We build small assembly and packing machines for electronics and medical-device plants. Our arms need a pneumatic radial gripper whose two jaws swing clear of the work, so that the arm needs no retract stroke.

1. Supply 5,000 a year. We expect a maker of small pneumatic components with sheet-metal work, machining, grinding, plastics moulding and assembly, and regular suppliers of castings, forgings, extrusions, powder-metal parts, springs, seals, heat treatment and coatings.
2. The jaws move together, from parallel to 90 degrees open each. Tolerances must not cut into this range.
3. Air is 2 to 8 bar, ISO 8573-1 class 7:4:4. At 6 bar, in the closed position, both jaws together give 0.55 Nm closing and 0.62 Nm opening.
4. Friction holds a 90 g workpiece, with fingers touching it 30 mm from the pivots, friction 0.1 and a safety factor of two.
5. At 6 bar, each movement takes 80 ms at most without fingers. Duty is four cycles a second, for 10 million cycles, at 5 to 60 °C.
6. The gripping centre repeats within 0.1 mm in the closing direction, 30 mm from the pivots.
7. Each jaw bears a static 40 N, and 1.3 Nm about each axis, without damage.
8. Closed, the gripper fits within 37 x 21 x 100 mm and weighs 140 g at most, without fingers, fittings and switches.
9. It mounts by its base or either broad face: two M3 screws 16 mm apart, with 5 mm centring sleeves. On the broad faces these lie 7.5 mm above the base, and M2.5 screws must also pass through.
10. Both faces of each jaw take a finger 10 mm wide, on two M3 screws 8 mm apart with a 2 mm pin midway.
11. Both air fittings are M3, on one narrow side. Our type 8 magnetic switches report open and closed; they need a T-slot 5.3 mm wide at the mouth and 6.5 mm inside.
12. Dropped screws and chips must stay out of the mechanism. Our fitters regrease it and change its seals with hand tools.

## Design

**What the jaws ask of the cylinder**

Closing torque sizes the drive. Each jaw gives half of 0.55 Nm, which is 0.275 / 0.030 = 9.2 N at the finger. Two fingers at friction 0.1 and a safety factor of two hold 2 x 0.1 x 9.2 / 2 / 9.81 = 93 g.

Torque is wanted both ways, so the cylinder is double acting. I allow a third of its force for stiff grease and seal drag. With the 8.15 mm arm worked out below, closing needs 0.55 / (0.667 x 0.00815) = 101 N. At 6 bar that is 169 mm² on the rod side. With a 6 mm rod the bore must be at least 15.9 mm, so I take 16. It pulls with 104 N and pushes with 121 N.

**Where the bore can open**

A bore open at the base would be simple to close, but the mounting threads stand there, 16 mm apart. Between M3 threads with 1 mm walls an 11 mm bore fits. Its rod side gives 40 N, less than half the need. The bore is therefore blind, with its floor 10.5 mm above the base, and opens toward the jaws.

A 19 mm thick body leaves 1.5 mm of wall at the bore. The cover's seat is 17 mm wide and leaves 1.0 mm. Hoop stress there at 8 bar is about 0.8 x 17 / 2 = 7 MPa. The T-slots lie in the narrow sides, 3.6 mm from the bore, which makes the body 33.4 mm wide.

**One stroke into two quarter turns**

A rack between two toothed hubs gives a constant arm. With the 16 mm bore it needs an 8 mm pitch radius and a 12.5 mm stroke. At the 21 mm thickness limit an 18 mm bore brings this to about 6.1 and 9.6 mm. That works, but it needs cut teeth on three pieces and has backlash at each mesh.

I choose a slotted guide. A fork on the rod carries two 2.5 mm hardened pins, 4.5 mm inside the pivots. Each runs in a straight radial slot in a jaw hub, 42 degrees below level when closed. The arm there is 4.5 / cos² 42° = 8.15 mm, and 90 degrees takes 9.05 mm of stroke. The price is mid-swing, where the arm is only 4.5 mm.

**One block for jaws and fork**

The pivots could sit in lugs on the body. But they stand 8.5 mm off centre, right on the edge of the 17 mm seat, so the lugs would have hardly any metal inside the pivots to guide hubs or fork. Instead the bore cover rises into a block that carries both. Each jaw turns on a 3 x 14 mm hardened pin, held on both sides of its 4 mm hub. A 4.04 mm slot bears on the hub's flanks. A twisted jaw meets it after about 0.04 / 9.1 = 0.25 degrees, before the bore cocks on its pin at about 0.5.

With 1.3 Nm on one jaw, the drive pin carries 1,300 / 6.05 = 215 N, of which 144 N pushes the fork sideways. Left to the rod at full stroke, 25 mm above the bush, this would bend it to about 174 MPa and load the bush's edge. So the fork's ground sides, 12.19 mm wide, slide in a 12.2 mm way beside the pins. They bear over 2.1 x 4.5 mm, at 15 MPa on average.

The jaw's neck is 4 x 4 mm; 1.3 Nm bends it to about 1,300 / 10.7 = 122 MPa, or twists it to 1,300 / 13.3 = 98 MPa in shear, little for hardened 420 stainless. A sideways 50 N at both tips tilts the cover with 3.9 Nm. Together with 8 bar this puts about 180 N on the worst of four M2 screws, or 87 MPa.

**Piston, air and switches**

The piston carries a nitrile seal, a bonded ring magnet and an acetal guide ring. The magnet is an epoxy-bonded grade, weak enough that each switch should see one zone. The piston stops on the bore's floor at -2 degrees, and its stainless washer stops on the cover at 91.

The ports lie 12.3 and 35.3 mm above the base, outside the seal's working travel. In assembly the seal passes the upper duct inside the wider seat, unsqueezed. A 0.55 mm drill would have to reach about 10 mm in to meet the bore, which invites breakage, so each throttle is a pressed-in brass jet. The gripper has no wiring; switch leads can run down the slots to the base.

**A cap that goes on over open jaws**

The jaw heads are 14 mm wide and the necks 4. The cap's 4.4 mm slots run down to its rim, so it drops over the necks of open jaws. A separate band closes the slots from below with two tabs. Four hooks snap the cap to the cover, and its rim holds the band.

**Processes at 5,000 a year**

- Body: its own 6063-T6 extrusion, which brings the T-slots, then sawn, machined and hard anodised. Its 19 cm³ would weigh 150 g in steel, over the limit alone.
- Jaws: 10,000 a year of one shape justify metal injection moulding. Bore, hub and slot are ground after hardening.
- Cover: 6061-T6, turned and milled, with the block's running faces cut in one set-up, then hard anodised.
- Fork rod (tempered 420), piston (6061-T6), guide ring and throttles: turned. Each fork is then milled, and ground to the way of its own cover.
- Cap and band: moulded in PA6 with 0.6 degrees of draft.
- Bought: seals, magnet, sintered bush, washer, dowel pins, screws, sleeves and the check valve.

**Assembly and service**

1. Fit rod seal, bush and O-ring to the cover. Bond the drive pins into the cover's own fork and pass the rod through.
2. Screw on the piston with its seal, magnet, guide ring and washer.
3. Press in the throttles, set the dowel, lower this cartridge into the body and fit four screws.
4. Lay the band on. Slide each jaw over its drive pin, then slide in its pivot pin.
5. Open the jaws, snap the cap on and add the sleeves.

For service, shut off the air and vent both lines, the closing one by hand, as its check valve keeps the cylinder under pressure. Then open the jaws, pull the cap off and undo the four screws. The whole mechanism lifts out. To change the rod seal, push out the pivot pins, take off the jaws, unscrew the piston and draw out the fork. A blunt pick then lifts the seal out from below. The piston goes back on with fresh thread locker, and fork and cover stay a pair.

**Check against the brief**

- Volume: the processes above suit 5,000 a year, or 20 a working day. The time to grind each fork to its way has to be worked out.
- Range: met at nominal sizes, -2 to 91 degrees between stops. The spare 0.3 mm of stroke at the closed end must cover the tolerances of body, cover, jaws, fork, washer and piston, and 0.2 mm at the open end those of cover, jaws and fork. These have to be summed and set before release.
- Torque: 0.56 Nm closing and 0.66 opening after the assumed losses. The margins over 0.55 and 0.62 are only 2 and 6 %, so both are to be tested; if either fails, the bore must grow. In mid-swing closing falls to 0.31 Nm.
- Payload: 93 g at the required torque; to be tested with it.
- Speed: estimated at 52 ms opening and 67 closing, against 80 each, and together 119 of the 250 ms in a cycle; to be tested. Heavy fingers need slower air, as the stops have no cushion.
- Life, and the range of pressure and temperature: to be tested, with air of class 7:4:4, whose dust might clog the 0.55 mm jets.
- Repeatability: play of 0.02 mm to each side of the fork would shift the centre by 0.07 mm either way at 30 mm. If the fork changed sides between grips, that would make 0.13 mm, over the limit even before the fork leans. Each fork is therefore ground to its own way, with at most 0.01 mm of play in all: 0.13 x 0.01 / 0.04 = 0.03 mm. At 60 °C the aluminium way gains 0.006 mm on the steel fork, which makes it 0.052 mm. The rod, 6 e7 in an H7 bush, has up to 0.044 mm of play, so between way and bush the fork can also lean by (0.016 + 0.044) / 2 = 0.03 mm in 20. This moves one pin up and the other down by 0.006 mm, which adds 2 x 30 x 0.006 x 4.5 / 6.05² = 0.044 mm. Together that is 0.096 mm at most, only just within the limit. If wear adds more than the last 0.004 mm, rod and bush need a closer fit. This and the fork's free running are to be tested.
- Jaw loads: the neck bears them at 122 of about 1,200 MPa, and the fork's way at 15 of 276. The screws' 87 MPa leave out their preload, which must exceed the 180 N and has to be worked out. Pins and slot flanks are to be tested. Pushed open from the closed position, one jaw overcomes 6 bar at about 0.85 Nm. Air trapped by the check valve then carries the rest, and 1.3 Nm can bring it to 1,300 / (4.5 x 173) = 1.7 MPa, or 17 bar, with 1,300 / 4.5 = 289 N on the drive pin. Cylinder, seals, fitting, hose, valve and pin must bear this; to be tested. Common fittings, hoses and valves are rated for about 10 bar, so stronger ones must be found, or a relief valve added.
- Size: met, 33.4 x 19 x 88.8 mm with sleeves, within 37 x 21 x 100. Mass: met, 119 g of 140.
- Mounting: met, M3 threads 16 mm apart in 5 mm seats on all three faces, 7.5 mm up on the broad ones, where 2.55 mm holes pass M2.5 screws. Fingers: met, 10 mm seats on both faces, with M3 threads 8 mm apart and a 2 mm pin hole midway. Ports and switch slots: met, both M3 on one narrow side, and slots 5.3 mm wide at the mouth and 6.5 mm inside. Switching points: to be tested.
- Shielding: met against screws, but missed against finer chips. The gaps are 0.2 to 0.4 mm beside the hubs and about 0.5 mm under them, so such chips can enter. Wiping lips must stop them; their shape, material and wear have to be worked out. Their drag may exceed the 2 % of spare closing torque, so the bore may have to grow, for which the 21 mm thickness limit leaves room, and the jets must then widen with it to keep within 80 ms; to be tested.
- Service: met, as greasing and all three seals need hand tools only. The rod seal sits behind a pressed bush, so it is changed from the other side, through the cover's 7 mm rod hole. The O-ring is 9 mm across with a 6 mm opening, and goes in tilted and squeezed by 9 - 7 = 2 mm, a third of that opening. A 6.3 mm hole, just clear of the rod, would take 2.7 mm, nearly half. Beside the rod the hole leaves (7 - 6) / 2 = 0.5 mm, a third of the 1.5 mm cord, so the seal stays in.
- The linkage doesn't lock, so on its own the gripper lets go when air is lost. A falling workpiece could hurt someone, so each gripper comes with a pilot-operated check valve with a hand vent. The instructions call for it in the closing hose, right beside the gripper, with its pilot on the opening hose. Its holding time, and its opening at 2 bar, are to be tested; until then this hazard stays open.

**Open gaps**

The model that follows has no wiping lips yet, the tolerances of its stroke aren't set, and the hazard of lost air stays open. These hold up its release.

design.py (build123d, millimetres) builds the pieces and their assembly, and ends with product, the parts list, where each made piece names the folder of its shop programs. Its other words: bodies: what moves as one, the first standing still; joins: how the copies of a body hold; joints: a tree, each at 0 in the pose drawn; after: joints that move first; stops: copies that meet at the end of a range; loops: pins that close a linkage; order: each copy with the way it comes from, and how far; show: about six seconds of the product at work; stands: false if it is held, hung or bolted down; mounted: what a wall, door or bench holds; along: threaded on before the wire is fixed; part_of: the larger machine; yearly: how many are made in a year; spec: the ratings, loads, sizes and flows of such a product; drives: what moves each axis; tools: tool points with their payload; tolerances: datums, sizes and fits that matter, by piece.

FILE: design.py
"""Pneumatic radial gripper, size 16: one double-acting piston swings two jaws through 90 degrees each."""
import functools
import math

from build123d import *

# Heights are measured from the body's base. The jaws stand closed.

DRAFT = 0.6  # degrees, on the mouldings
LEAN = math.tan(math.radians(DRAFT))
MOULD_R = 0.3  # in the mouldings' inside corners
TAP_DRILL = {2: 1.6, 3: 2.5, 4: 3.3}
PITCH = {2: 0.4, 3: 0.5, 4: 0.7}

# Body: an extruded section with crowned narrow sides
WIDTH, THICK, BODY_H = 33.4, 19, 49
SIDE_R, BODY_CORNER_R, BODY_EDGE = 55, 0.4, 0.15
# T-slots for proximity switches of type 8
SLOT_MOUTH, SLOT_W, SLOT_DEPTH, SLOT_LIP, SLOT_RAMP, SLOT_R, SLOT_EDGE_R = 5.3, 6.5, 5.1, 1.7, 0.6, 0.4, 0.2
BORE_D, BORE_FLOOR = 16, 10.5
# The cover's seat is wider than the piston seal on its groove (16.8 at most), so the seal passes the upper duct unsqueezed;
# its 30 degree lead-in opens wider than the cover's O-ring on its groove (17.6)
MOUTH_D, MOUTH_Z, MOUTH_LEAD = 17, 34, 0.5
# Mounting faces: M3 threads in 5 H8 seats for centring sleeves; the cross holes pass M2.5 screws
MOUNT_PITCH, MOUNT_Z, MOUNT_M, SEAT_D, SEAT_DEPTH = 16, 7.5, 3, 5, 1.3
CROSS_CORE_D, CROSS_THREAD, CROSS_LEAD, SEAT_EDGE = 2.55, 7.3, 0.2, 0.1
BASE_THREAD, SEAT_LEAD = 5.8, 0.2
SLEEVE_BORE, SLEEVE_L = 3.2, 2.4
# M3 air ports: the lower one opens the jaws, the upper one closes them
PORT_M, PORT_Y, PORT_LOW, PORT_PITCH, THREAD_LEAD = 3, -5.8, 12.3, 23, 0.1
PORT_ZS = (PORT_LOW, PORT_LOW + PORT_PITCH)
FLAT_X, FLAT_H, FLAT_R = -16, 7, 0.2
PORT_THREAD, PORT_CORE, THROTTLE_SEAT, DUCT_D, DUCT_DEPTH = 4, 5.3, 8.3, 1.8, 12.2  # depths
# A 0.55 drill can't reach the bore, so each fixed throttle is a pressed-in jet
THROTTLE_D, THROTTLE_PRESS, THROTTLE_L, THROTTLE_LEAD = 2, 0.02, 2.2, 0.2
THROTTLE_HEAD_D, THROTTLE_HEAD_H, ORIFICE_D = 2.4, 0.8, 0.55

# Jaws, measured from the pivot
PIVOT_X, PIVOT_Z = 8.5, 61.5
HUB_T, HUB_R, HUB_INNER_R = 4, 8.1, 7.6
JAW_EDGE, NECK_R, ROOT_R, HEEL_R = 0.25, 2, 1.8, 1
HEAD_X, HEAD_W, HEAD_Z0, HEAD_Z1 = 4, 14, 10.1, 26.2
WEB_T, RIB_H, HEAD_CORNER = 4, 1, 0.5
# Finger seat on both faces, for a finger 10 -0.03 wide: two M3 threads and a 2 H8 pin hole
FINGER_W, FINGER_Z, FINGER_PITCH, FINGER_M, FINGER_PIN_D, FINGER_PIN_LEAD = 10, 19.2, 8, 3, 2, 0.25

# Pivot pins slide into their seats by hand, up to a step, and the cap's wall shuts them in
PIVOT_PIN_D, PIVOT_PIN_L, PIVOT_PIN_C, PIVOT_PLAY = 3, 14, 0.5, 0.03
PIVOT_SEAT_D, PIVOT_LEAD, PUSH_HOLE_D = PIVOT_PIN_D + 0.015, 0.3, 2.6
# Slotted guide: the fork's pins run DRIVE_ARM inside the pivots, in ground radial slots of the hubs
DRIVE_ARM, SLOT_ANGLE, DRIVE_SLOT_LEAD, DRIVE_PLAY = 4.5, 42, 0.25, 0.03
DRIVE_SLOT_END, POCKET_L, POCKET_W, POCKET_R = 3, 1.2, 3, 0.5  # the slot ends in a pocket for grease and the wheel's edge
# The drive pins are slid into the fork's eyes with retaining compound, and the fork's way shuts them in
DRIVE_PIN_D, DRIVE_PIN_L, DRIVE_PIN_C, BOND_PLAY, DRIVE_LEAD = 2.5, 8, 0.4, 0.02, 0.15
DRIVE_HOLE_D = DRIVE_PIN_D + BOND_PLAY
DRIVE_X = PIVOT_X - DRIVE_ARM
DRIVE_Z = PIVOT_Z - DRIVE_ARM * math.tan(math.radians(SLOT_ANGLE))

# Fork rod, in one piece; the fork's heights are measured from its foot
FORK_T, FORK_GAP, FORK_FLOOR, FORK_PIN_Z = 8, 4.3, 2.4, 15.3
FORK_EYE, FORK_CORNER_R = 2.1, 1.5  # from a pin's axis to the fork's side and top
STEM_D, STEM_H, FLARE_D, FLARE_H = 10, 9.5, 13.8, 1.9
# The fork's ground sides slide in a milled way between the pivots, right beside its pins. This keeps the jaws centred, and
# takes the side thrust of a load on one jaw off the rod: 144 N and 15 MPa at the rated 1.3 Nm
WAY_W, WAY_PLAY = 2 * (DRIVE_X + FORK_EYE), 0.01  # each fork is ground to its own way
FORK_W = WAY_W - WAY_PLAY
# The rod is 6 e7, a grade looser than the bush's f7, so that the way leads and the bush follows;
# its stud is screwed into the piston with thread locker
ROD_D, ROD_PLAY, ROD_L, ROD_ROOT_R, ROD_LEAD = 6, 0.03, 17.55, 0.5, 0.3
ROD_M, ROD_FOOT_L, ROD_TIP, RELIEF_D, RELIEF_W = 4, 8.2, 0.5, 3, 1.2
ROD_Z = DRIVE_Z - FORK_PIN_Z - ROD_L

# Piston and what its hub carries
PISTON_D, PISTON_LAND, PISTON_EDGE, PISTON_BOSS_D, PISTON_BOSS_H = 15.7, 1.5, 0.3, 10, 2
PISTON_GROOVE_D, PISTON_GROOVE_W, PISTON_THREAD, PISTON_DRILL = 10, 2, 8, 9.2
DRIVER_SLOT_W, DRIVER_SLOT_DEPTH = 1.5, 1.2
SEAL_W, SEAL_WAIST, SEAL_SQUEEZE = 1.6, 0.9, 0.2
# The magnet is bonded to its step, down on the shoulder, so that the switching points stay put
MAGNET_D, MAGNET_BORE, MAGNET_T, MAGNET_EDGE, MAGNET_BOND, MAGNET_ROOM = 15, 10, 3, 0.3, 0.1, 0.2
# The guide ring keeps the piston off the bore; its play lets the acetal grow at 60 C
GUIDE_D, GUIDE_BORE, GUIDE_H, GUIDE_EDGE = 15.92, 9, 2.5, 0.3
GUIDE_PLAY, GUIDE_END_PLAY = 0.03, 0.1
WASHER_D, WASHER_BORE, WASHER_T = 12, 4.3, 1
PISTON_GROOVE_Z = PISTON_BOSS_H + PISTON_LAND
# Magnet and guide ring have a step each, so that the stop washer's blows reach neither
MAGNET_SEAT_D, MAGNET_Z = MAGNET_BORE - MAGNET_BOND, PISTON_GROOVE_Z + PISTON_GROOVE_W + PISTON_LAND
GUIDE_SEAT_D, GUIDE_Z = GUIDE_BORE - GUIDE_PLAY, MAGNET_Z + MAGNET_T + MAGNET_ROOM
PISTON_H = GUIDE_Z + GUIDE_H + GUIDE_END_PLAY
PISTON_Z = ROD_Z - WASHER_T - PISTON_H

# Bore cover, measured from the face that seats on the body: a spigot below, and above it the block that carries jaws and fork
COVER_D, COVER_L, COVER_EDGE = MOUTH_D - 0.04, 15.15, 0.3
COVER_NOSE_D, COVER_NOSE_H, COVER_NECK_D, COVER_NECK_Z = 11, 0.6, 15, -12.6
COVER_GROOVE_D, COVER_GROOVE_Z, COVER_RING_BORE = 14.6, -11, 14.5
O_RING_GROOVE_W, O_RING_CORD = 2, 1.5
# The rod hole is wide enough to change the rod seal through it, from below, as the bush above is pressed in
WELL_D, WELL_DEPTH, GLAND_D, GLAND_LEAD, ROD_HOLE_D = 10.4, 7.5, 8.5, 0.2, 7
BUSH_D, BUSH_PRESS, BUSH_L, BUSH_EDGE = 10, 0.03, 4, 0.3  # the bush is sold s7, for a seat of H7
BUSH_Z = -WELL_DEPTH - BUSH_L
# The block stands inside the common outline; its top is a 45 degree cone, which leads band and cap on to it
BLOCK_INSET, BLOCK_CORNER_R, BLOCK_H, BLOCK_TOP_D, BLOCK_CUT = 1.5, 1, 18.5, 20, 0.2
BLOCK_Y = THICK / 2 - BLOCK_INSET
WAY_T, WAY_R, WAY_FLOOR = WELL_D, 2, 2
SIDE_PLAY, HUB_REST = 0.04, 0.15
HUB_SLOT_W, HUB_SLOT_Z = HUB_T + SIDE_PLAY, PIVOT_Z - BODY_H - HUB_R - HUB_REST
HUB_SLOT_KNEE = math.sqrt(BLOCK_TOP_D**2 - HUB_SLOT_W**2) / 2  # where its edges turn down the cone
# A recess in each broad side takes the cap's ribs, and a bead across it their hooks
RECESS_W, RECESS_Y, RECESS_R, BARB, BEAD_Z, BEAD_H = 11, 6.1, 2, 0.4, 1.8, 1.4
UNDERCUT_R = 4
# The screws go in with thread locker. With the cap off and the jaws open, they free the whole mechanism for a change of seals
SCREW_M, SCREW_L, SCREW_HEAD_D, SCREW_HEAD_H, SCREW_KEY, SCREW_HOLE_D = 2, 16, 3.8, 2, 1.5, 2.2
SCREW_X, SCREW_Y, SCREW_SEAT, SCREW_ROOM_R, SCREW_THREAD, SCREW_DRILL = 12.9, 5.8, 11.5, 2.1, 5.3, 6.5
# One dowel, a slip fit in two blind holes, clocks the jaws' plane to the body; its end play takes the longest pin of ISO 8734
DOWEL_D, DOWEL_L, DOWEL_C, DOWEL_X, DOWEL_Y = 2, 6, 0.35, 9.9, 4.2
DOWEL_HOLE_D, DOWEL_CORE_D, DOWEL_LEAD, DOWEL_END_PLAY = DOWEL_D + 0.02, 1.8, 0.2, 0.6

# Band, measured from the body's top; the cap's rim holds it down
BAND_H, TRIM_CORNER_R = 3.5, 0.8
TAB_W, TAB_H, TAB_R = 4.2, 6.1, 0.7
TAB_LEAD = 0.3  # leads the cap's slots on to the tabs
BAND_WALL, BAND_CORNER_R, BAND_LEAD = 1.3, 0.6, 0.3
TONGUE_W, TONGUE_X = 3.8, 14.2  # each tab's top reaches in under its hub

# Cap, measured from its rim: a spherical crown whose ends roll over toward the jaw slots
CAP_Z = BODY_H + BAND_H
CAP_H, DOME_R, CAP_SLOT_W, CAP_SLOT_X = 18, 38, 4.4, 6.8
CAP_BLENDS = ((2.2, 6.5), (4.7, 4.6), (7.2, 2.7), (9.7, 1))  # distance from the middle plane, radius there
CAP_WALL, CAP_GAP, CAP_LEAD = 1.2, 0.3, 0.5
HOOK_PITCH, HOOK_W, HOOK_T, HOOK_Y = 5, 0.8, 0.8, RECESS_Y + CAP_GAP
HOOK_DROP, HOOK_TOP, HOOK_PLAY, BARB_LAND, BARB_ROOM = 3.3, 16.5, 0.1, 0.3, 0.15
# The slotted cap spreads easily, so its catches are nearly square; they let go at about 10 N when it is pulled off for greasing
RELEASE_ANGLE = 85  # degrees from the way of the pull
RELEASE_SLOPE = 1 / math.tan(math.radians(RELEASE_ANGLE))

# Travel: the piston stops on the bore's floor 2 degrees past parallel, and its washer on the cover 1 degree past the right angle
STROKE_IN = BORE_FLOOR - PISTON_Z
STROKE_OUT = BODY_H - COVER_L - ROD_Z
BASE_Z = SLEEVE_L - SEAT_DEPTH  # the sleeves stand this far out of the base
WORKING_BAR, MOST_BAR = 6, 8

STANDING = (Align.CENTER, Align.CENTER, Align.MIN)
HANGING = (Align.CENTER, Align.CENTER, Align.MAX)


def jaw_angle(stroke):
    """Degrees that each jaw has opened when the piston has risen so far."""
    return SLOT_ANGLE + math.degrees(math.atan((DRIVE_Z + stroke - PIVOT_Z) / DRIVE_ARM))


def side_x(y):
    """Half the width of the body at y."""
    return WIDTH / 2 - SIDE_R + math.sqrt(SIDE_R**2 - y**2)


def plan(corner_r, wall=0):
    """The outline that body, band, cap and the cover's block share, drawn in by a wall."""
    x, y = side_x(THICK / 2 - wall) - wall, THICK / 2 - wall
    with BuildSketch() as outline:
        with BuildLine():
            ThreePointArc((x, -y), (WIDTH / 2 - wall, 0), (x, y))
            Line((x, y), (-x, y))
            ThreePointArc((-x, y), (wall - WIDTH / 2, 0), (-x, -y))
            Line((-x, -y), (x, -y))
        make_face()
        fillet(outline.vertices(), corner_r)
    return outline.sketch


def half_section(*points):
    """A turned piece's section from (diameter, z) points."""
    with BuildSketch(Plane.XZ) as section:
        with BuildLine():
            Polyline([(d / 2, z) for d, z in points], close=True)
        make_face()
    return section.sketch


def body_section():
    floor, lip = WIDTH / 2 - SLOT_DEPTH, WIDTH / 2 - SLOT_LIP
    flank = [(WIDTH, SLOT_MOUTH / 2), (lip, SLOT_MOUTH / 2), (lip - SLOT_RAMP, SLOT_W / 2), (floor, SLOT_W / 2)]
    with BuildSketch() as section:
        add(plan(BODY_CORNER_R))
        with PolarLocations(0, 2):
            Polygon(*flank, *[(x, -y) for x, y in reversed(flank)], align=None, mode=Mode.SUBTRACT)
        fillet(section.vertices().filter_by(lambda v: abs(abs(v.X) - floor) < 0.01), SLOT_R)
        fillet(section.vertices().filter_by(lambda v: abs(v.X) > floor + 2 * SLOT_R and abs(v.Y) < SLOT_W), SLOT_EDGE_R)
    return section.sketch


def make_body():
    with BuildPart() as body:
        extrude(plan(BODY_CORNER_R), BODY_H)
        chamfer(body.edges().group_by(Axis.Z)[-1], BODY_EDGE)
        extrude(body_section(), BODY_H, mode=Mode.INTERSECT)
        # Cylinder bore and the cover's seat, each with a lead-in for the seals
        with Locations((0, 0, MOUTH_Z)):
            CounterSinkHole(BORE_D / 2, MOUTH_D / 2, MOUTH_Z - BORE_FLOOR, 60)
        with Locations((0, 0, BODY_H)):
            CounterSinkHole(MOUTH_D / 2, MOUTH_D / 2 + MOUTH_LEAD, BODY_H - MOUTH_Z, 60)
            with GridLocations(2 * SCREW_X, 2 * SCREW_Y, 2, 2):
                Cylinder(SCREW_M / 2, SCREW_THREAD, align=HANGING, mode=Mode.SUBTRACT)
                Cylinder(TAP_DRILL[SCREW_M] / 2, SCREW_DRILL, align=HANGING, mode=Mode.SUBTRACT)
        with Locations((DOWEL_X, DOWEL_Y, BODY_H)):
            CounterSinkHole(DOWEL_HOLE_D / 2, DOWEL_HOLE_D / 2 + DOWEL_LEAD, DOWEL_L / 2, 90)
            Cylinder(DOWEL_CORE_D / 2, DOWEL_L / 2 + 1, align=HANGING, mode=Mode.SUBTRACT)
        # Cross holes and their seats, from both broad faces
        for face in (Plane.XZ, Plane.XZ.rotated((0, 0, 180))):
            with Locations(face.offset(THICK / 2)), Locations((-MOUNT_PITCH / 2, MOUNT_Z), (MOUNT_PITCH / 2, MOUNT_Z)):
                CounterSinkHole(SEAT_D / 2, SEAT_D / 2 + SEAT_EDGE, SEAT_DEPTH, 90)
                with Locations((0, 0, -SEAT_DEPTH)):
                    CounterSinkHole(MOUNT_M / 2, MOUNT_M / 2 + CROSS_LEAD, CROSS_THREAD - SEAT_DEPTH, 90)
                Cylinder(CROSS_CORE_D / 2, THICK / 2, align=HANGING, mode=Mode.SUBTRACT)
        # Base holes
        with Locations(Plane.XY.rotated((180, 0, 0))), GridLocations(MOUNT_PITCH, 0, 2, 1):
            CounterSinkHole(SEAT_D / 2, SEAT_D / 2 + SEAT_LEAD, SEAT_DEPTH, 90)
            CounterBoreHole(TAP_DRILL[MOUNT_M] / 2, MOUNT_M / 2, BASE_THREAD, MOUNT_Z)
        # Port flats, ports and ducts
        with BuildSketch(Plane.XZ):
            with Locations(*[(FLAT_X, z) for z in PORT_ZS]):
                RectangleRounded(FLAT_H, FLAT_H, FLAT_R, align=(Align.MAX, Align.CENTER))
        extrude(amount=THICK, mode=Mode.SUBTRACT)
        with Locations(*[Plane((FLAT_X, PORT_Y, z), z_dir=(-1, 0, 0)) for z in PORT_ZS]):
            CounterSinkHole(PORT_M / 2, PORT_M / 2 + THREAD_LEAD, PORT_THREAD, 90)
            Cylinder(TAP_DRILL[PORT_M] / 2, PORT_CORE, align=HANGING, mode=Mode.SUBTRACT)
            CounterBoreHole(DUCT_D / 2, THROTTLE_D / 2, THROTTLE_SEAT, DUCT_DEPTH)
    return body.part


def hub_outline():
    """The jaw seen along its pivot: hub, neck and drive slot."""
    slot_w = DRIVE_PIN_D + DRIVE_PLAY
    mouth = Vector(-HUB_R, 0).rotate(Axis.Z, SLOT_ANGLE)
    with BuildSketch() as hub:
        Circle(HUB_R)
        # From the slot to the neck the hub is smaller, to pass under the cap's crown
        Polygon((0, 0), (HEAD_X, 0), (HEAD_X, HEAD_Z0), (2 * mouth.X, HEAD_Z0), (2 * mouth.X, 2 * mouth.Y), align=None, mode=Mode.SUBTRACT)
        Circle(HUB_INNER_R)
        with Locations((HEAD_X, 0)):
            Rectangle(WEB_T, HEAD_Z0, align=(Align.CENTER, Align.MIN))
        fillet(hub.vertices().sort_by_distance((HEAD_X - WEB_T / 2, HUB_INNER_R, 0))[0], ROOT_R)
        fillet(hub.vertices().sort_by_distance((HEAD_X + WEB_T / 2, HUB_INNER_R / 2, 0))[0], HEEL_R)
        with Locations(Rot(0, 0, 180 + SLOT_ANGLE)):
            with Locations((DRIVE_SLOT_END + POCKET_L / 2, 0)):
                RectangleRounded(POCKET_L, POCKET_W, POCKET_R, mode=Mode.SUBTRACT)
                Rectangle(HUB_R, slot_w, align=(Align.MIN, Align.CENTER), mode=Mode.SUBTRACT)
        chamfer(hub.vertices().sort_by_distance(mouth)[:2], DRIVE_SLOT_LEAD)
    return hub.sketch


def in_slot(point):
    """Whether a point of the jaw lies in the drive slot or its mouth."""
    along, _, across = point.rotate(Axis.Y, SLOT_ANGLE)
    return along < 0 and abs(across) < DRIVE_PIN_D / 2 + 2 * DRIVE_SLOT_LEAD


@functools.cache
def make_jaw():
    """The pivot is the Y axis, and +X is the outside."""
    with BuildPart() as jaw:
        # Hub and neck
        extrude(Plane.XZ * hub_outline(), HUB_T / 2 + NECK_R, both=True)
        with BuildSketch(Plane.YZ):
            with Locations((-HUB_T / 2 - HEAD_W / 2, HEAD_Z0), (HUB_T / 2 + HEAD_W / 2, HEAD_Z0)):
                RectangleRounded(HEAD_W, 3 * HEAD_Z0, NECK_R, align=(Align.CENTER, Align.MAX))
        extrude(amount=2 * HUB_R, both=True, mode=Mode.SUBTRACT)
        # Broken edges all round hub and neck
        flanks = jaw.faces().filter_by(lambda f: abs(f.normal_at().Y) > 0.3 and f.center().Z < HEAD_Z0 - 0.01)
        rims = jaw.faces().filter_by(lambda f: abs(f.normal_at().Y) < 0.01 and f.center().Z < HEAD_Z0 - 0.01 and not in_slot(f.position_at(0.5, 0.5)))
        chamfer([e for f in flanks for e in f.edges() if e in rims.edges()], JAW_EDGE)
        # Head, with a finger seat in each face
        with BuildSketch(Plane.YZ.offset(HEAD_X)) as head:
            with Locations((0, HEAD_Z0)):
                Rectangle(HEAD_W, HEAD_Z1 - HEAD_Z0, align=(Align.CENTER, Align.MIN))
            chamfer(head.vertices(), HEAD_CORNER)
        extrude(amount=WEB_T / 2 + RIB_H, both=True)
        with Locations((HEAD_X, 0, HEAD_Z0)), GridLocations(WEB_T + RIB_H, 0, 2, 1):
            Box(RIB_H, FINGER_W, HEAD_Z1 - HEAD_Z0, align=STANDING, mode=Mode.SUBTRACT)
        for side in (-1, 1):
            with Locations(Plane((HEAD_X + side * WEB_T / 2, 0, FINGER_Z), x_dir=(0, 0, 1), z_dir=(side, 0, 0))):
                CounterSinkHole(FINGER_PIN_D / 2, FINGER_PIN_D / 2 + FINGER_PIN_LEAD, WEB_T / 2, 90)
                with GridLocations(FINGER_PITCH, 0, 2, 1):
                    CounterSinkHole(FINGER_M / 2, FINGER_M / 2 + THREAD_LEAD, WEB_T / 2, 90)
            with Locations(Plane((0, side * HUB_T / 2, 0), z_dir=(0, side, 0))):
                CounterSinkHole((PIVOT_PIN_D + PIVOT_PLAY) / 2, PIVOT_PIN_D / 2 + PIVOT_LEAD, HUB_T / 2, 90)
    return jaw.part


def make_fork_rod():
    """The shoulder that seats on the stop washer lies on z = 0."""
    d, pins = ROD_D - ROD_PLAY, ROD_L + FORK_PIN_Z
    top, relief = pins + FORK_EYE, -WASHER_T - RELIEF_W
    with BuildPart() as rod:
        # Stud, relief, a pilot for the washer, rod, stem and head
        revolve(half_section(
            (0, -ROD_FOOT_L), (ROD_M - 2 * ROD_TIP, -ROD_FOOT_L), (ROD_M, ROD_TIP - ROD_FOOT_L), (ROD_M, relief),
            (RELIEF_D, relief), (RELIEF_D, -WASHER_T), (ROD_M, -WASHER_T), (ROD_M, 0),
            (d - 2 * ROD_LEAD, 0), (d, 2 * ROD_LEAD), (d, ROD_L), (STEM_D, ROD_L), (STEM_D, ROD_L + STEM_H),
            (FLARE_D, ROD_L + STEM_H + FLARE_H), (FLARE_D, top), (0, top)), Axis.Z)
        fillet(rod.edges().filter_by(GeomType.CIRCLE).filter_by_position(Axis.Z, ROD_L, ROD_L).sort_by(SortBy.RADIUS)[0], ROD_ROOT_R)
        # Flats and sides
        with BuildSketch(Plane.XZ):
            with Locations((0, top)):
                RectangleRounded(FORK_W, 2 * top, FORK_CORNER_R, align=(Align.CENTER, Align.MAX))
        extrude(amount=FORK_T / 2, both=True, mode=Mode.INTERSECT)
        # The gap for the hubs, and the pin holes
        with Locations((0, 0, ROD_L + FORK_FLOOR)):
            Box(FLARE_D, FORK_GAP, top, align=STANDING, mode=Mode.SUBTRACT)
        with Locations(Plane.XZ.offset(FORK_T / 2)), Locations((-DRIVE_X, pins), (DRIVE_X, pins)):
            CounterSinkHole(DRIVE_HOLE_D / 2, DRIVE_HOLE_D / 2 + DRIVE_LEAD, FORK_T, 90)
    return rod.part


def make_piston():
    e, groove_top = PISTON_EDGE, PISTON_GROOVE_Z + PISTON_GROOVE_W
    with BuildPart() as piston:
        revolve(half_section(
            (0, 0), (PISTON_BOSS_D - 2 * e, 0), (PISTON_BOSS_D, e), (PISTON_BOSS_D, PISTON_BOSS_H),
            (PISTON_D - 2 * e, PISTON_BOSS_H), (PISTON_D, PISTON_BOSS_H + e), (PISTON_D, PISTON_GROOVE_Z),
            (PISTON_GROOVE_D, PISTON_GROOVE_Z), (PISTON_GROOVE_D, groove_top), (PISTON_D, groove_top),
            (PISTON_D, MAGNET_Z - e), (PISTON_D - 2 * e, MAGNET_Z), (MAGNET_SEAT_D, MAGNET_Z), (MAGNET_SEAT_D, GUIDE_Z),
            (GUIDE_SEAT_D, GUIDE_Z), (GUIDE_SEAT_D, PISTON_H - e), (GUIDE_SEAT_D - 2 * e, PISTON_H), (0, PISTON_H)), Axis.Z)
        with Locations((0, 0, PISTON_H)):
            CounterBoreHole(TAP_DRILL[ROD_M] / 2, ROD_M / 2, PISTON_THREAD, PISTON_DRILL)
        # The driver slot also lets the air in under the boss
        Box(PISTON_D, DRIVER_SLOT_W, DRIVER_SLOT_DEPTH, align=STANDING, mode=Mode.SUBTRACT)
    return piston.part


def make_guide_ring():
    with BuildPart() as ring:
        Cylinder(GUIDE_D / 2, GUIDE_H, align=STANDING)
        chamfer(ring.edges().filter_by(GeomType.CIRCLE), GUIDE_EDGE)
        with Locations(Plane.XY.rotated((180, 0, 0))):
            CounterSinkHole(GUIDE_BORE / 2, GUIDE_BORE / 2 + GUIDE_EDGE, GUIDE_H, 90)
    return ring.part


def make_bore_cover():
    e, nose_top, groove_top = COVER_EDGE, COVER_NOSE_H - COVER_L, COVER_GROOVE_Z + O_RING_GROOVE_W
    gland_z, pivots = BUSH_Z - O_RING_GROOVE_W, [(side * PIVOT_X, PIVOT_Z - BODY_H) for side in (-1, 1)]
    with BuildPart() as cover:
        # Spigot with its O-ring groove, and the block under its cone
        revolve(half_section(
            (0, -COVER_L), (COVER_NOSE_D, -COVER_L), (COVER_NOSE_D, nose_top), (COVER_NECK_D - 2 * e, nose_top),
            (COVER_NECK_D, nose_top + e), (COVER_NECK_D, COVER_NECK_Z - 2 * e), (COVER_D, COVER_NECK_Z + 2 * e),
            (COVER_D, COVER_GROOVE_Z), (COVER_GROOVE_D, COVER_GROOVE_Z), (COVER_GROOVE_D, groove_top), (COVER_D, groove_top),
            (COVER_D, 0), (BLOCK_TOP_D + 2 * BLOCK_H, 0), (BLOCK_TOP_D, BLOCK_H), (0, BLOCK_H)), Axis.Z)
        with BuildSketch(Plane.XY.offset(-BLOCK_CUT)):
            Circle(BLOCK_TOP_D + BLOCK_H)
            add(plan(BLOCK_CORNER_R, BLOCK_INSET), mode=Mode.SUBTRACT)
        extrude(amount=BLOCK_CUT + BLOCK_H, mode=Mode.SUBTRACT)
        # The fork's way and the hubs' slot, with lead-ins along their upper edges
        with BuildSketch(Plane.XY.offset(WAY_FLOOR)):
            RectangleRounded(WAY_W, WAY_T, WAY_R)
        extrude(amount=BLOCK_H, mode=Mode.SUBTRACT)
        chamfer(cover.faces().sort_by(Axis.Z)[-1].inner_wires()[0].edges(), e)
        with Locations((0, 0, HUB_SLOT_Z)):
            Box(WIDTH, HUB_SLOT_W, BLOCK_H, align=STANDING, mode=Mode.SUBTRACT)
        for side, slope in ((1, 0), (1, 45), (-1, 45)):
            with BuildSketch(Plane((side * HUB_SLOT_KNEE, 0, BLOCK_H), x_dir=(0, 1, 0), z_dir=Vector(1, 0, 0).rotate(Axis.Y, side * slope))):
                RegularPolygon(HUB_SLOT_W / 2 + e, 4)
            extrude(amount=WIDTH, both=True, mode=Mode.SUBTRACT)
        # Well for the fork's foot, bush seat, seal gland and rod hole
        revolve(half_section(
            (0, WAY_FLOOR), (WELL_D, WAY_FLOOR), (WELL_D, -WELL_DEPTH), (BUSH_D, -WELL_DEPTH - (WELL_D - BUSH_D) / 2), (BUSH_D, BUSH_Z),
            (GLAND_D + 2 * GLAND_LEAD, BUSH_Z), (GLAND_D, BUSH_Z - GLAND_LEAD), (GLAND_D, gland_z), (ROD_HOLE_D, gland_z),
            (ROD_HOLE_D, GLAND_LEAD - COVER_L), (ROD_HOLE_D + 2 * GLAND_LEAD, -COVER_L), (0, -COVER_L)), Axis.Z, mode=Mode.SUBTRACT)
        # Recesses: down to the bead, across its face, and under it
        for y, z0, z1, r, spread in ((RECESS_Y, BEAD_Z + BEAD_H, BLOCK_H, RECESS_R, 0), (HOOK_Y + BARB, -BLOCK_CUT, BLOCK_H, RECESS_R, 0),
                                     (RECESS_Y, -BLOCK_CUT, BEAD_Z, UNDERCUT_R, UNDERCUT_R - RECESS_R)):
            with BuildSketch(Plane.XY.offset(z0)):
                with GridLocations(0, 2 * y + THICK, 1, 2):
                    RectangleRounded(RECESS_W + 2 * spread, THICK, r)
            extrude(amount=z1 - z0, mode=Mode.SUBTRACT)
        # Screw holes, with the corners cut down to the heads' seats
        with GridLocations(2 * SCREW_X, 2 * SCREW_Y, 2, 2):
            Cylinder(SCREW_HOLE_D / 2, BLOCK_H, align=STANDING, mode=Mode.SUBTRACT)
        with BuildSketch(Plane.XY.offset(SCREW_SEAT)):
            with GridLocations(2 * (SCREW_X - SCREW_ROOM_R) + THICK, 2 * (SCREW_Y - SCREW_ROOM_R) + THICK, 2, 2):
                RectangleRounded(THICK, THICK, SCREW_ROOM_R)
        extrude(amount=BLOCK_H, mode=Mode.SUBTRACT)
        # Pivot seats, each ending at a step, behind which a smaller hole lets the pin be pushed out
        with Locations(Plane.XZ.offset(BLOCK_Y)), Locations(*pivots):
            CounterSinkHole(PIVOT_SEAT_D / 2, PIVOT_PIN_D / 2 + PIVOT_LEAD, BLOCK_Y + PIVOT_PIN_L / 2, 90)
            Cylinder(PUSH_HOLE_D / 2, 2 * BLOCK_Y, align=HANGING, mode=Mode.SUBTRACT)
        with Locations(Plane((DOWEL_X, DOWEL_Y, 0), z_dir=(0, 0, -1))):
            CounterSinkHole(DOWEL_HOLE_D / 2, DOWEL_HOLE_D / 2 + DOWEL_LEAD, DOWEL_L / 2 + DOWEL_END_PLAY, 90)
    return cover.part


def tapered(corner_r, wall, z0, z1, lean):
    """The common outline, drawn in by a wall at z0, and by lean more at z1."""
    with BuildPart() as prism:
        loft([Pos(0, 0, z0) * plan(corner_r, wall), Pos(0, 0, z1) * plan(corner_r, wall + lean)])
    return prism.part


def band_room():
    """The band's inside up to its tongues, with a lead-in at the foot."""
    with BuildPart() as room:
        add(tapered(BAND_CORNER_R, BAND_WALL, 0, TAB_H - BAND_WALL, LEAN * (TAB_H - BAND_WALL)))
        add(tapered(BAND_CORNER_R, BAND_WALL - BAND_LEAD, 0, 2 * BAND_LEAD, 2 * BAND_LEAD))
    return room.part


def make_band():
    with BuildPart() as band:
        add(tapered(TRIM_CORNER_R, 0, 0, TAB_H, LEAN * TAB_H))
        fillet(band.edges().group_by(Axis.Z)[-1], TAB_R)
        # The tabs close the cap's slots under the jaws
        with BuildSketch(Plane.YZ):
            with Locations((0, BAND_H)):
                Rectangle(2 * THICK, TAB_H, align=(Align.CENTER, Align.MIN))
            with BuildSketch(mode=Mode.SUBTRACT) as tab:
                Rectangle(TAB_W, TAB_H, align=(Align.CENTER, Align.MIN))
                chamfer(tab.vertices().group_by(Axis.Y)[-1], TAB_LEAD)
        extrude(amount=WIDTH, both=True, mode=Mode.SUBTRACT)
        add(band_room(), mode=Mode.SUBTRACT)
        # Their tongues reach into the hubs' slot
        with BuildSketch(Plane.XY.offset(BAND_H)):
            add(plan(BAND_CORNER_R, BAND_WALL - MOULD_R))
            Rectangle(WIDTH, TONGUE_W, mode=Mode.SUBTRACT)
            Rectangle(2 * TONGUE_X, TAB_W)
            Rectangle(WIDTH, TAB_W + MOULD_R, mode=Mode.INTERSECT)
        extrude(amount=TAB_H, mode=Mode.SUBTRACT)
    return band.part


def cap_section(y, blend, wall):
    """The cap's skin, or the room inside it, across the width at y."""
    foot, half = -wall, side_x(y) - wall
    with BuildSketch(Plane.XZ.offset(-y)) as section:
        top = half - LEAN * 2 * CAP_H
        Polygon((-half - LEAN * wall, foot), (half + LEAN * wall, foot), (top, 2 * CAP_H), (-top, 2 * CAP_H), align=None)
        with Locations((0, CAP_H - DOME_R)):
            Circle(math.sqrt((DOME_R - wall) ** 2 - y**2), mode=Mode.INTERSECT)
        fillet(section.vertices().group_by(Axis.Y)[-1], max(blend - wall, TRIM_CORNER_R))
    return section.sketch


@functools.cache
def cap_form(wall=0):
    rows = [(-y, r) for y, r in reversed(CAP_BLENDS)] + list(CAP_BLENDS)
    half, top = THICK / 2 - wall, THICK / 2 - wall - LEAN * 2 * CAP_H
    with BuildPart() as form:
        loft([cap_section(y, r, wall) for y, r in rows])
        with BuildSketch(Plane.YZ):
            Polygon((-half - LEAN * CAP_H, -CAP_H), (half + LEAN * CAP_H, -CAP_H), (top, 2 * CAP_H), (-top, 2 * CAP_H), align=None)
        extrude(amount=WIDTH, both=True, mode=Mode.INTERSECT)
        broad = form.faces().filter_by(GeomType.PLANE).filter_by(lambda f: abs(f.center().Y) > half / 2)
        fillet([e for f in broad for e in f.edges() if e.center().Z > 1], TRIM_CORNER_R - wall / 3)
    return form.part


def cap_slots():
    foot, top = CAP_SLOT_W / 2 - LEAN * CAP_H, CAP_SLOT_W / 2 + LEAN * 2 * CAP_H
    with BuildPart() as slots:
        with BuildSketch(Plane.YZ.offset(CAP_SLOT_X)):
            Polygon((-foot, -CAP_H), (foot, -CAP_H), (top, 2 * CAP_H), (-top, 2 * CAP_H), align=None)
        extrude(amount=WIDTH / 2)
        mirror(about=Plane.YZ)
    return slots.part


def cap_scoops():
    """Room under the crown for the hubs, and for the fork at the top of its stroke."""
    with BuildPart() as scoops:
        with BuildSketch(Plane.XZ):
            with Locations((0, PIVOT_Z - CAP_Z)), GridLocations(2 * PIVOT_X, 0, 2, 1):
                Circle(HUB_INNER_R + CAP_GAP)
            Rectangle(2 * CAP_SLOT_X, 2 * CAP_H, align=(Align.CENTER, Align.MIN), mode=Mode.INTERSECT)
        extrude(amount=HUB_T / 2 + CAP_GAP, both=True)
        with BuildSketch(Plane.XZ):
            with Locations((0, DRIVE_Z + STROKE_OUT - CAP_Z)):
                RectangleRounded(WAY_W + 2 * CAP_GAP, 2 * (FORK_EYE + CAP_GAP), FORK_CORNER_R + CAP_GAP)
        extrude(amount=FORK_T / 2 + CAP_GAP, both=True)
    return scoops.part


def cap_lead():
    """The chamfer inside the rim."""
    return tapered(TRIM_CORNER_R / 2, CAP_WALL - CAP_LEAD, 0, 2 * CAP_LEAD, 2 * CAP_LEAD)


def cap_hooks():
    """Ribs on the broad walls that end in hooks below the rim, notched for the cover's beads; the walls are their springs."""
    notch, root = HOOK_Y + BARB + HOOK_PLAY, THICK / 2 - CAP_WALL + HOOK_PLAY
    catch = BEAD_Z - BAND_H - BARB_ROOM - RELEASE_SLOPE * BARB
    with BuildPart() as hook:
        with BuildSketch(Plane.YZ):
            Polygon((notch, -HOOK_DROP), (notch + HOOK_T, -HOOK_DROP), (notch + HOOK_T, 0), (root + CAP_LEAD, 0), (root, 2 * CAP_LEAD), (root, HOOK_TOP),
                    (HOOK_Y - LEAN * HOOK_TOP, HOOK_TOP), (HOOK_Y, 0), (notch, 0), (notch, catch + RELEASE_SLOPE * (BARB + HOOK_PLAY)),
                    (HOOK_Y, catch), (HOOK_Y, catch - BARB_LAND), align=None)
        extrude(amount=HOOK_W, both=True)
        with BuildSketch(Plane.XZ):
            thick = HOOK_W / 2 + LEAN * (HOOK_DROP + HOOK_TOP)
            Polygon((-HOOK_W / 2, -HOOK_DROP), (HOOK_W / 2, -HOOK_DROP), (thick, HOOK_TOP), (-thick, HOOK_TOP), align=None)
        extrude(amount=THICK, both=True, mode=Mode.INTERSECT)
    with BuildPart() as hooks:
        with GridLocations(HOOK_PITCH, 0, 2, 1):
            add(hook.part)
        mirror(about=Plane.XZ)
    return hooks.part


def make_cap():
    with BuildPart() as cap:
        add(cap_form())
        add(cap_form(CAP_WALL), mode=Mode.SUBTRACT)
        add(cap_lead(), mode=Mode.SUBTRACT)
        add(cap_slots(), mode=Mode.SUBTRACT)
        add(cap_scoops(), mode=Mode.SUBTRACT)
        add(cap_hooks())
    return cap.part


def make_throttle():
    """Its head bears on z = 0."""
    d = THROTTLE_D + THROTTLE_PRESS
    with BuildPart() as throttle:
        revolve(half_section(
            (ORIFICE_D, -THROTTLE_L), (d - THROTTLE_LEAD, -THROTTLE_L), (d, 2 * THROTTLE_LEAD - THROTTLE_L), (d, 0),
            (THROTTLE_HEAD_D, 0), (THROTTLE_HEAD_D, THROTTLE_HEAD_H), (ORIFICE_D, THROTTLE_HEAD_H)), Axis.Z)
    return throttle.part


# Bought parts
def make_ring(outside, bore, height, edge=0):
    with BuildPart() as ring:
        Cylinder(outside / 2, height, align=STANDING)
        Cylinder(bore / 2, height, align=STANDING, mode=Mode.SUBTRACT)
        if edge:
            chamfer(ring.edges().filter_by(GeomType.CIRCLE), edge)
    return ring.part


def make_dowel(d, length, lead):
    with BuildPart() as pin:
        with Locations((0, 0, lead)):
            Cylinder(d / 2, length - lead, align=STANDING)
        fillet(pin.edges().sort_by(Axis.Z)[-1], 0.08 * d)  # the end that is struck
        Cone(d / 2 - lead * math.tan(math.radians(15)), d / 2, lead, align=STANDING)
    return pin.part


def make_o_ring(bore):
    with BuildPart() as ring:
        Torus((bore + O_RING_CORD) / 2, O_RING_CORD / 2)
    return ring.part


def make_piston_seal():
    """A double-acting seal with a bead at each edge, drawn free."""
    inner, outer = PISTON_GROOVE_D / 2 - SEAL_SQUEEZE, BORE_D / 2 + SEAL_SQUEEZE
    with BuildPart() as seal:
        with BuildSketch(Plane.XZ):
            with Locations(((inner + outer) / 2, 0)):
                Rectangle(outer - inner - SEAL_W, SEAL_WAIST)
                with GridLocations(outer - inner - SEAL_W, 0, 2, 1):
                    Circle(SEAL_W / 2)
        revolve(axis=Axis.Z)
    return seal.part


def make_cover_screw():
    with BuildPart() as screw:
        Cylinder(SCREW_HEAD_D / 2, SCREW_HEAD_H, align=STANDING)
        Cylinder(SCREW_M / 2, SCREW_L, align=HANGING)
        ends = screw.edges().filter_by(GeomType.CIRCLE).sort_by(Axis.Z)
        chamfer([ends[0], ends[-1]], PITCH[SCREW_M] / 2)
        with BuildSketch(Plane.XY.offset(SCREW_HEAD_H)):
            RegularPolygon(SCREW_KEY / 2, 6, major_radius=False)
        extrude(amount=-0.55 * SCREW_HEAD_H, mode=Mode.SUBTRACT)
    return screw.part


def at(x, y, z):
    """A place in the product, from a height above the body's base."""
    return [x, y, BASE_Z + z]

if __name__ == "__main__":
    jaw, throttle, screw = make_jaw(), make_throttle(), make_cover_screw()
    pivot_pin, drive_pin = make_dowel(PIVOT_PIN_D, PIVOT_PIN_L, PIVOT_PIN_C), make_dowel(DRIVE_PIN_D, DRIVE_PIN_L, DRIVE_PIN_C)
    sleeve = make_ring(SEAT_D, SLEEVE_BORE, SLEEVE_L, SEAT_LEAD)
    assembly = Compound(children=[
        Location(at(0, 0, 0)) * make_body(),  # Body-1
        Location(at(0, 0, BODY_H)) * make_band(),  # Band-1
        Location(at(0, 0, CAP_Z)) * make_cap(),  # Cap-1
        Location(at(PIVOT_X, 0, PIVOT_Z)) * jaw,  # Jaw-1
        Location(at(-PIVOT_X, 0, PIVOT_Z), (0, 0, 180)) * jaw,  # Jaw-2
        *[Location(at(x, PIVOT_PIN_L / 2, PIVOT_Z), (90, 0, 0)) * pivot_pin for x in (PIVOT_X, -PIVOT_X)],  # Pivot pin
        Location(at(0, 0, ROD_Z)) * make_fork_rod(),  # Fork rod-1
        *[Location(at(x, DRIVE_PIN_L / 2, DRIVE_Z), (90, 0, 0)) * drive_pin for x in (DRIVE_X, -DRIVE_X)],  # Drive pin
        Location(at(0, 0, PISTON_Z)) * make_piston(),  # Piston-1
        Location(at(0, 0, PISTON_Z + PISTON_GROOVE_Z + PISTON_GROOVE_W / 2)) * make_piston_seal(),  # Piston seal-1
        Location(at(0, 0, PISTON_Z + MAGNET_Z)) * make_ring(MAGNET_D, MAGNET_BORE, MAGNET_T, MAGNET_EDGE),  # Ring magnet-1
        Location(at(0, 0, PISTON_Z + GUIDE_Z)) * make_guide_ring(),  # Guide ring-1
        Location(at(0, 0, PISTON_Z + PISTON_H)) * make_ring(WASHER_D, WASHER_BORE, WASHER_T),  # Stop washer-1
        Location(at(0, 0, BODY_H)) * make_bore_cover(),  # Bore cover-1
        Location(at(0, 0, BODY_H + BUSH_Z)) * make_ring(BUSH_D + BUSH_PRESS, ROD_D, BUSH_L, BUSH_EDGE),  # Rod bush-1
        Location(at(0, 0, BODY_H + BUSH_Z - O_RING_GROOVE_W / 2)) * make_o_ring(ROD_D),  # Rod seal-1
        Location(at(0, 0, BODY_H + COVER_GROOVE_Z + O_RING_GROOVE_W / 2)) * make_o_ring(COVER_RING_BORE),  # Cover seal-1
        *[Location(at(0, 0, BODY_H + SCREW_SEAT)) * place * screw for place in GridLocations(2 * SCREW_X, 2 * SCREW_Y, 2, 2)],  # Cover screw
        Location(at(DOWEL_X, DOWEL_Y, BODY_H - DOWEL_L / 2)) * make_dowel(DOWEL_D, DOWEL_L, DOWEL_C),  # Cover dowel-1
        *[Location(at(FLAT_X + PORT_CORE, PORT_Y, z), (0, -90, 0)) * throttle for z in PORT_ZS],  # Throttle
        *[place * sleeve for place in GridLocations(MOUNT_PITCH, 0, 2, 1)],  # Centring sleeve
    ])

UP, DOWN, FRONT = [0, 0, 1], [0, 0, -1], [0, -1, 0]
PULL_AREA = math.pi * (BORE_D**2 - ROD_D**2) / 4
SIDES = (("right", "Jaw-1", 1), ("left", "Jaw-2", -1))
SLOT_WAY = {side: [side * math.cos(math.radians(SLOT_ANGLE)), 0, math.sin(math.radians(SLOT_ANGLE))] for side in (1, -1)}
SCREWS = [f"Cover screw-{n}" for n in range(1, 5)]


def m4(male, z0, z1):
    return {"male": male, "d": ROD_M, "pitch": PITCH[ROD_M], "from": [0, 0, z0], "to": [0, 0, z1]}


product = {
    "name": "Pneumatic radial gripper, size 16",
    "yearly": 5000,
    "pieces": {
        "Body": {"folder": "body", "material": "aluminium 6063-T6", "finish": "anodised aluminium"},
        "Band": {"folder": "band", "material": "PA6", "finish": "#008cd8 plastic"},
        "Cap": {"folder": "cap", "material": "PA6", "finish": "#303433 plastic"},
        "Jaw": {"folder": "jaw", "material": "stainless steel 420", "finish": "stainless steel"},
        # The fork rod's bar is bought quenched and tempered, and stays machinable
        "Fork rod": {"folder": "fork_rod", "material": "stainless steel 420", "finish": "stainless steel", "threads": [m4(True, -WASHER_T - RELIEF_W, -ROD_FOOT_L)]},
        "Piston": {"folder": "piston", "material": "aluminium 6061-T6", "finish": "aluminium", "threads": [m4(False, PISTON_H, PISTON_H - PISTON_THREAD)]},
        "Guide ring": {"folder": "guide_ring", "material": "acetal (POM)", "finish": "white plastic"},
        "Bore cover": {"folder": "bore_cover", "material": "aluminium 6061-T6", "finish": "black anodised"},
        "Throttle": {"folder": "throttle", "material": "brass C360", "finish": "brass"},
        "Pivot pin": {"bought": "hardened dowel pin 3 m6 x 14, steel, ISO 8734", "material": "hardened steel, 60 HRC", "finish": "ground steel", "grams": 0.78},
        "Drive pin": {"bought": "hardened dowel pin 2.5 m6 x 8, steel, ISO 8734", "material": "hardened steel, 60 HRC", "finish": "ground steel", "grams": 0.31},
        "Cover dowel": {"bought": "hardened dowel pin 2 m6 x 6, steel, ISO 8734", "material": "hardened steel, 60 HRC", "finish": "ground steel", "grams": 0.15},
        "Piston seal": {"bought": "pneumatic piston seal 16 x 10 x 1.6, double acting, NBR", "material": "rubber NBR", "finish": "black rubber", "grams": 0.2},
        "Rod seal": {"bought": "ORING 6x1.5", "material": "rubber NBR"},
        "Cover seal": {"bought": "ORING 14.5x1.5", "material": "rubber NBR"},
        # A plastic-bonded grade, whose return field stays under the switches' threshold, so that each switch has one switching zone
        "Ring magnet": {"bought": "ring magnet 15 x 10 x 3, magnetised along, epoxy-bonded neodymium, Br 0.6 T", "material": "bonded neodymium magnet",
                        "finish": "black paint", "grams": 1.7},
        "Stop washer": {"bought": "large washer ISO 7093 M4, 4.3 x 12 x 1, stainless A2", "material": "stainless steel 304", "finish": "stainless steel", "grams": 0.78},
        "Rod bush": {"bought": "sintered bronze bush 6 x 10 x 4", "material": "sintered bronze SINT-A50, oil-soaked", "finish": "bronze", "grams": 1.32},
        "Cover screw": {"bought": "ISO4762 M2x16", "material": "stainless steel 304", "finish": "stainless steel"},
        "Centring sleeve": {"bought": "centring sleeve 5 h7 x 3.2 x 2.4, stainless", "material": "stainless steel 303", "finish": "stainless steel", "grams": 0.2},
    },
    "bodies": {
        "housing": ["Body-1"],
        "piston": ["Piston-1", "Piston seal-1", "Ring magnet-1", "Guide ring-1", "Stop washer-1", "Fork rod-1", "Drive pin-1", "Drive pin-2"],
        **{f"{name} jaw": [copy] for name, copy, _ in SIDES},
    },
    "joins": [
        *[[f"Throttle-{n}", "Body-1", "press"] for n in (1, 2)],
        *[[f"Drive pin-{n}", "Fork rod-1", "glue"] for n in (1, 2)],
        ["Ring magnet-1", "Piston-1", "glue"],
        ["Rod bush-1", "Bore cover-1", "press"],
        ["Cap-1", "Bore cover-1", "snap"],
    ],
    # The throttle's shank, h6 on its drawn size, is 2 s6 in a seat of H7: only this fit holds it against the exhaust air
    "tolerances": {"Throttle": {"features": [{"at": [(THROTTLE_D + THROTTLE_PRESS) / 2, 0, -THROTTLE_L / 2], "size": "h6", "ra": 0.4}]}},
    "joints": [
        {"name": "piston", "type": "slide", "on": "housing", "moves": "piston", "at": at(0, 0, ROD_Z), "axis": UP, "range": [STROKE_IN, STROKE_OUT]},
        *[{"name": f"{name} jaw", "type": "hinge", "on": "housing", "moves": f"{name} jaw", "at": at(side * PIVOT_X, 0, PIVOT_Z),
           "axis": [0, side, 0], "range": [jaw_angle(STROKE_IN), jaw_angle(STROKE_OUT)]} for name, _, side in SIDES],
    ],
    "loops": [{"type": "slot", "between": [f"{name} jaw", "piston"], "at": at(side * DRIVE_X, 0, DRIVE_Z), "axis": [0, 1, 0], "along": SLOT_WAY[side]}
              for name, _, side in SIDES],
    "stops": [
        {"joint": "piston", "at": STROKE_IN, "between": ["Piston-1", "Body-1"]},
        {"joint": "piston", "at": STROKE_OUT, "between": ["Stop washer-1", "Bore cover-1"]},
    ],
    # The check valve for the closing hose comes in the box.
    # Supply: air at 2 to 8 bar from the host's 5/2 valve, through the two M3 ports and their throttles. The gripper holds
    # no electrics: the ring magnet works the host's switches in the side slots, and the stop circuit is the host's too.
    # The drive is rated by its weaker way: at 6 bar the piston pulls the jaws shut with 104 N, and pushes them open with 121 N.
    "drives": [{"joint": "piston", "by": ["Body-1", "Piston-1"], "rated": round(PULL_AREA * WORKING_BAR / 10),
                "peak": round(PULL_AREA * MOST_BAR / 10), "speed": 150, "brake": False}],
    # Friction holds about 90 g between the two fingers
    "tools": [{"on": copy, "at": at(side * (PIVOT_X + HEAD_X - WEB_T / 2), 0, PIVOT_Z + FINGER_Z), "payload_kg": 0.045} for _, copy, side in SIDES],
    "order": [
        {"put": ["Body-1"]},
        {"put": ["Throttle-1", "Throttle-2"], "from": [-1, 0, 0], "travel": 12},
        {"group": "cartridge", "steps": [
            {"put": ["Bore cover-1"]},
            {"put": ["Rod seal-1"], "from": UP, "travel": 20},
            {"put": ["Rod bush-1"], "from": UP, "travel": 18},
            {"put": ["Cover seal-1"], "from": DOWN, "travel": 10},
            {"group": "driver", "steps": [
                {"put": ["Fork rod-1"]},
                {"put": ["Drive pin-1", "Drive pin-2"], "from": FRONT, "travel": 10},
            ]},
            {"put": ["@driver"], "from": UP, "travel": 38},
            {"group": "piston set", "steps": [
                {"put": ["Piston-1"]},
                {"put": ["Piston seal-1"], "from": DOWN, "travel": 8},
                {"put": ["Ring magnet-1"], "from": UP, "travel": 8},
                {"put": ["Guide ring-1"], "from": UP, "travel": 5},
            ]},
            {"put": ["Stop washer-1"], "from": DOWN, "travel": 10},
            {"put": ["@piston set"], "from": DOWN, "travel": 10},
        ]},
        {"put": ["Cover dowel-1"], "from": UP, "travel": 6},
        {"put": ["@cartridge"], "from": UP, "travel": 42},
        {"put": SCREWS, "from": UP, "travel": 26},
        {"put": ["Band-1"], "from": UP, "travel": 22},
        # Each hub is greased and pushed down its slot, over the drive pin, until it lands on the floor; its pin then lifts it into place
        *[step for n, (_, copy, side) in enumerate(SIDES, 1) for step in (
            {"put": [copy], "from": SLOT_WAY[side], "travel": 22},
            {"put": [f"Pivot pin-{n}"], "from": FRONT, "travel": 18})],
        # The cap goes on only with the jaws swung open, their necks passing through its slots; so the piston first moves all the way out
        {"put": ["Cap-1"], "from": UP, "travel": 24, "after": {"piston": STROKE_OUT}},
        {"put": ["Centring sleeve-1", "Centring sleeve-2"], "from": DOWN, "travel": 4},
    ],
    "show": [
        {"move": {"piston": STROKE_OUT}, "seconds": 1.4},
        {"move": {"piston": 0}, "seconds": 1.4},
        {"move": {"piston": STROKE_IN}, "seconds": 0.8},
        {"move": {"piston": STROKE_OUT}, "seconds": 0.7},
        {"move": {"piston": 0}, "seconds": 0.7},
        {"move": {"piston": STROKE_OUT}, "seconds": 0.5},
        {"move": {"piston": 0}, "seconds": 0.5},
    ],
    "stands": False,
    # The sleeves come loose, h7 in H8, and are shut in between the body's seats and the host's
    "mounted": ["Body-1", "Centring sleeve-1", "Centring sleeve-2"],
    "part_of": "handling robot",
    "spec": {
        "size": [WIDTH, THICK, BASE_Z + PIVOT_Z + HEAD_Z1],
        "grams": 119,
        "mates": [["Body-1", "M3"], ["Jaw-1", "M3"], ["Jaw-2", "M3"]],
        "work": [{"drive": "piston", "by": "fluid", "out": f"{name} jaw", "travel": 90, "newtons": 275, "rated": round(PULL_AREA * WORKING_BAR / 10)} for name, _, _ in SIDES],
        "loads": [
            {"in": "Body-1", "bar": MOST_BAR},
            # Each jaw is rated for 40 N and 1.3 Nm about every axis; sideways, that moment is this force at the jaw's tip
            *[{"on": "Jaw-1", "newtons": 40, "way": way, "at": at(PIVOT_X + HEAD_X, 0, PIVOT_Z + FINGER_Z)} for way in (DOWN, [1, 0, 0])],
            {"on": "Jaw-1", "newtons": round(1300 / HEAD_Z1), "way": FRONT, "at": at(PIVOT_X + HEAD_X, 0, PIVOT_Z + HEAD_Z1)},
            # About its long axis, it is the 40 N on a finger that reaches out sideways
            {"on": "Jaw-1", "newtons": 40, "way": [1, 0, 0], "at": at(PIVOT_X + HEAD_X, 1300 / 40, PIVOT_Z + FINGER_Z)},
            {"joint": "right jaw", "newton_metres": 1.3},
        ],
        "flows": [
            {"of": "air", "bar": MOST_BAR, "in": at(FLAT_X + 1, PORT_Y, PORT_ZS[0]), "out": at((BORE_D + PISTON_BOSS_D) / 4, 0, BORE_FLOOR + 1), "bore": ORIFICE_D},
            {"of": "air", "bar": MOST_BAR, "in": at(FLAT_X + 1, PORT_Y, PORT_ZS[1]), "out": at((BORE_D + ROD_D) / 4, 0, ROD_Z + STROKE_OUT / 2), "bore": ORIFICE_D},
        ],
    },
}
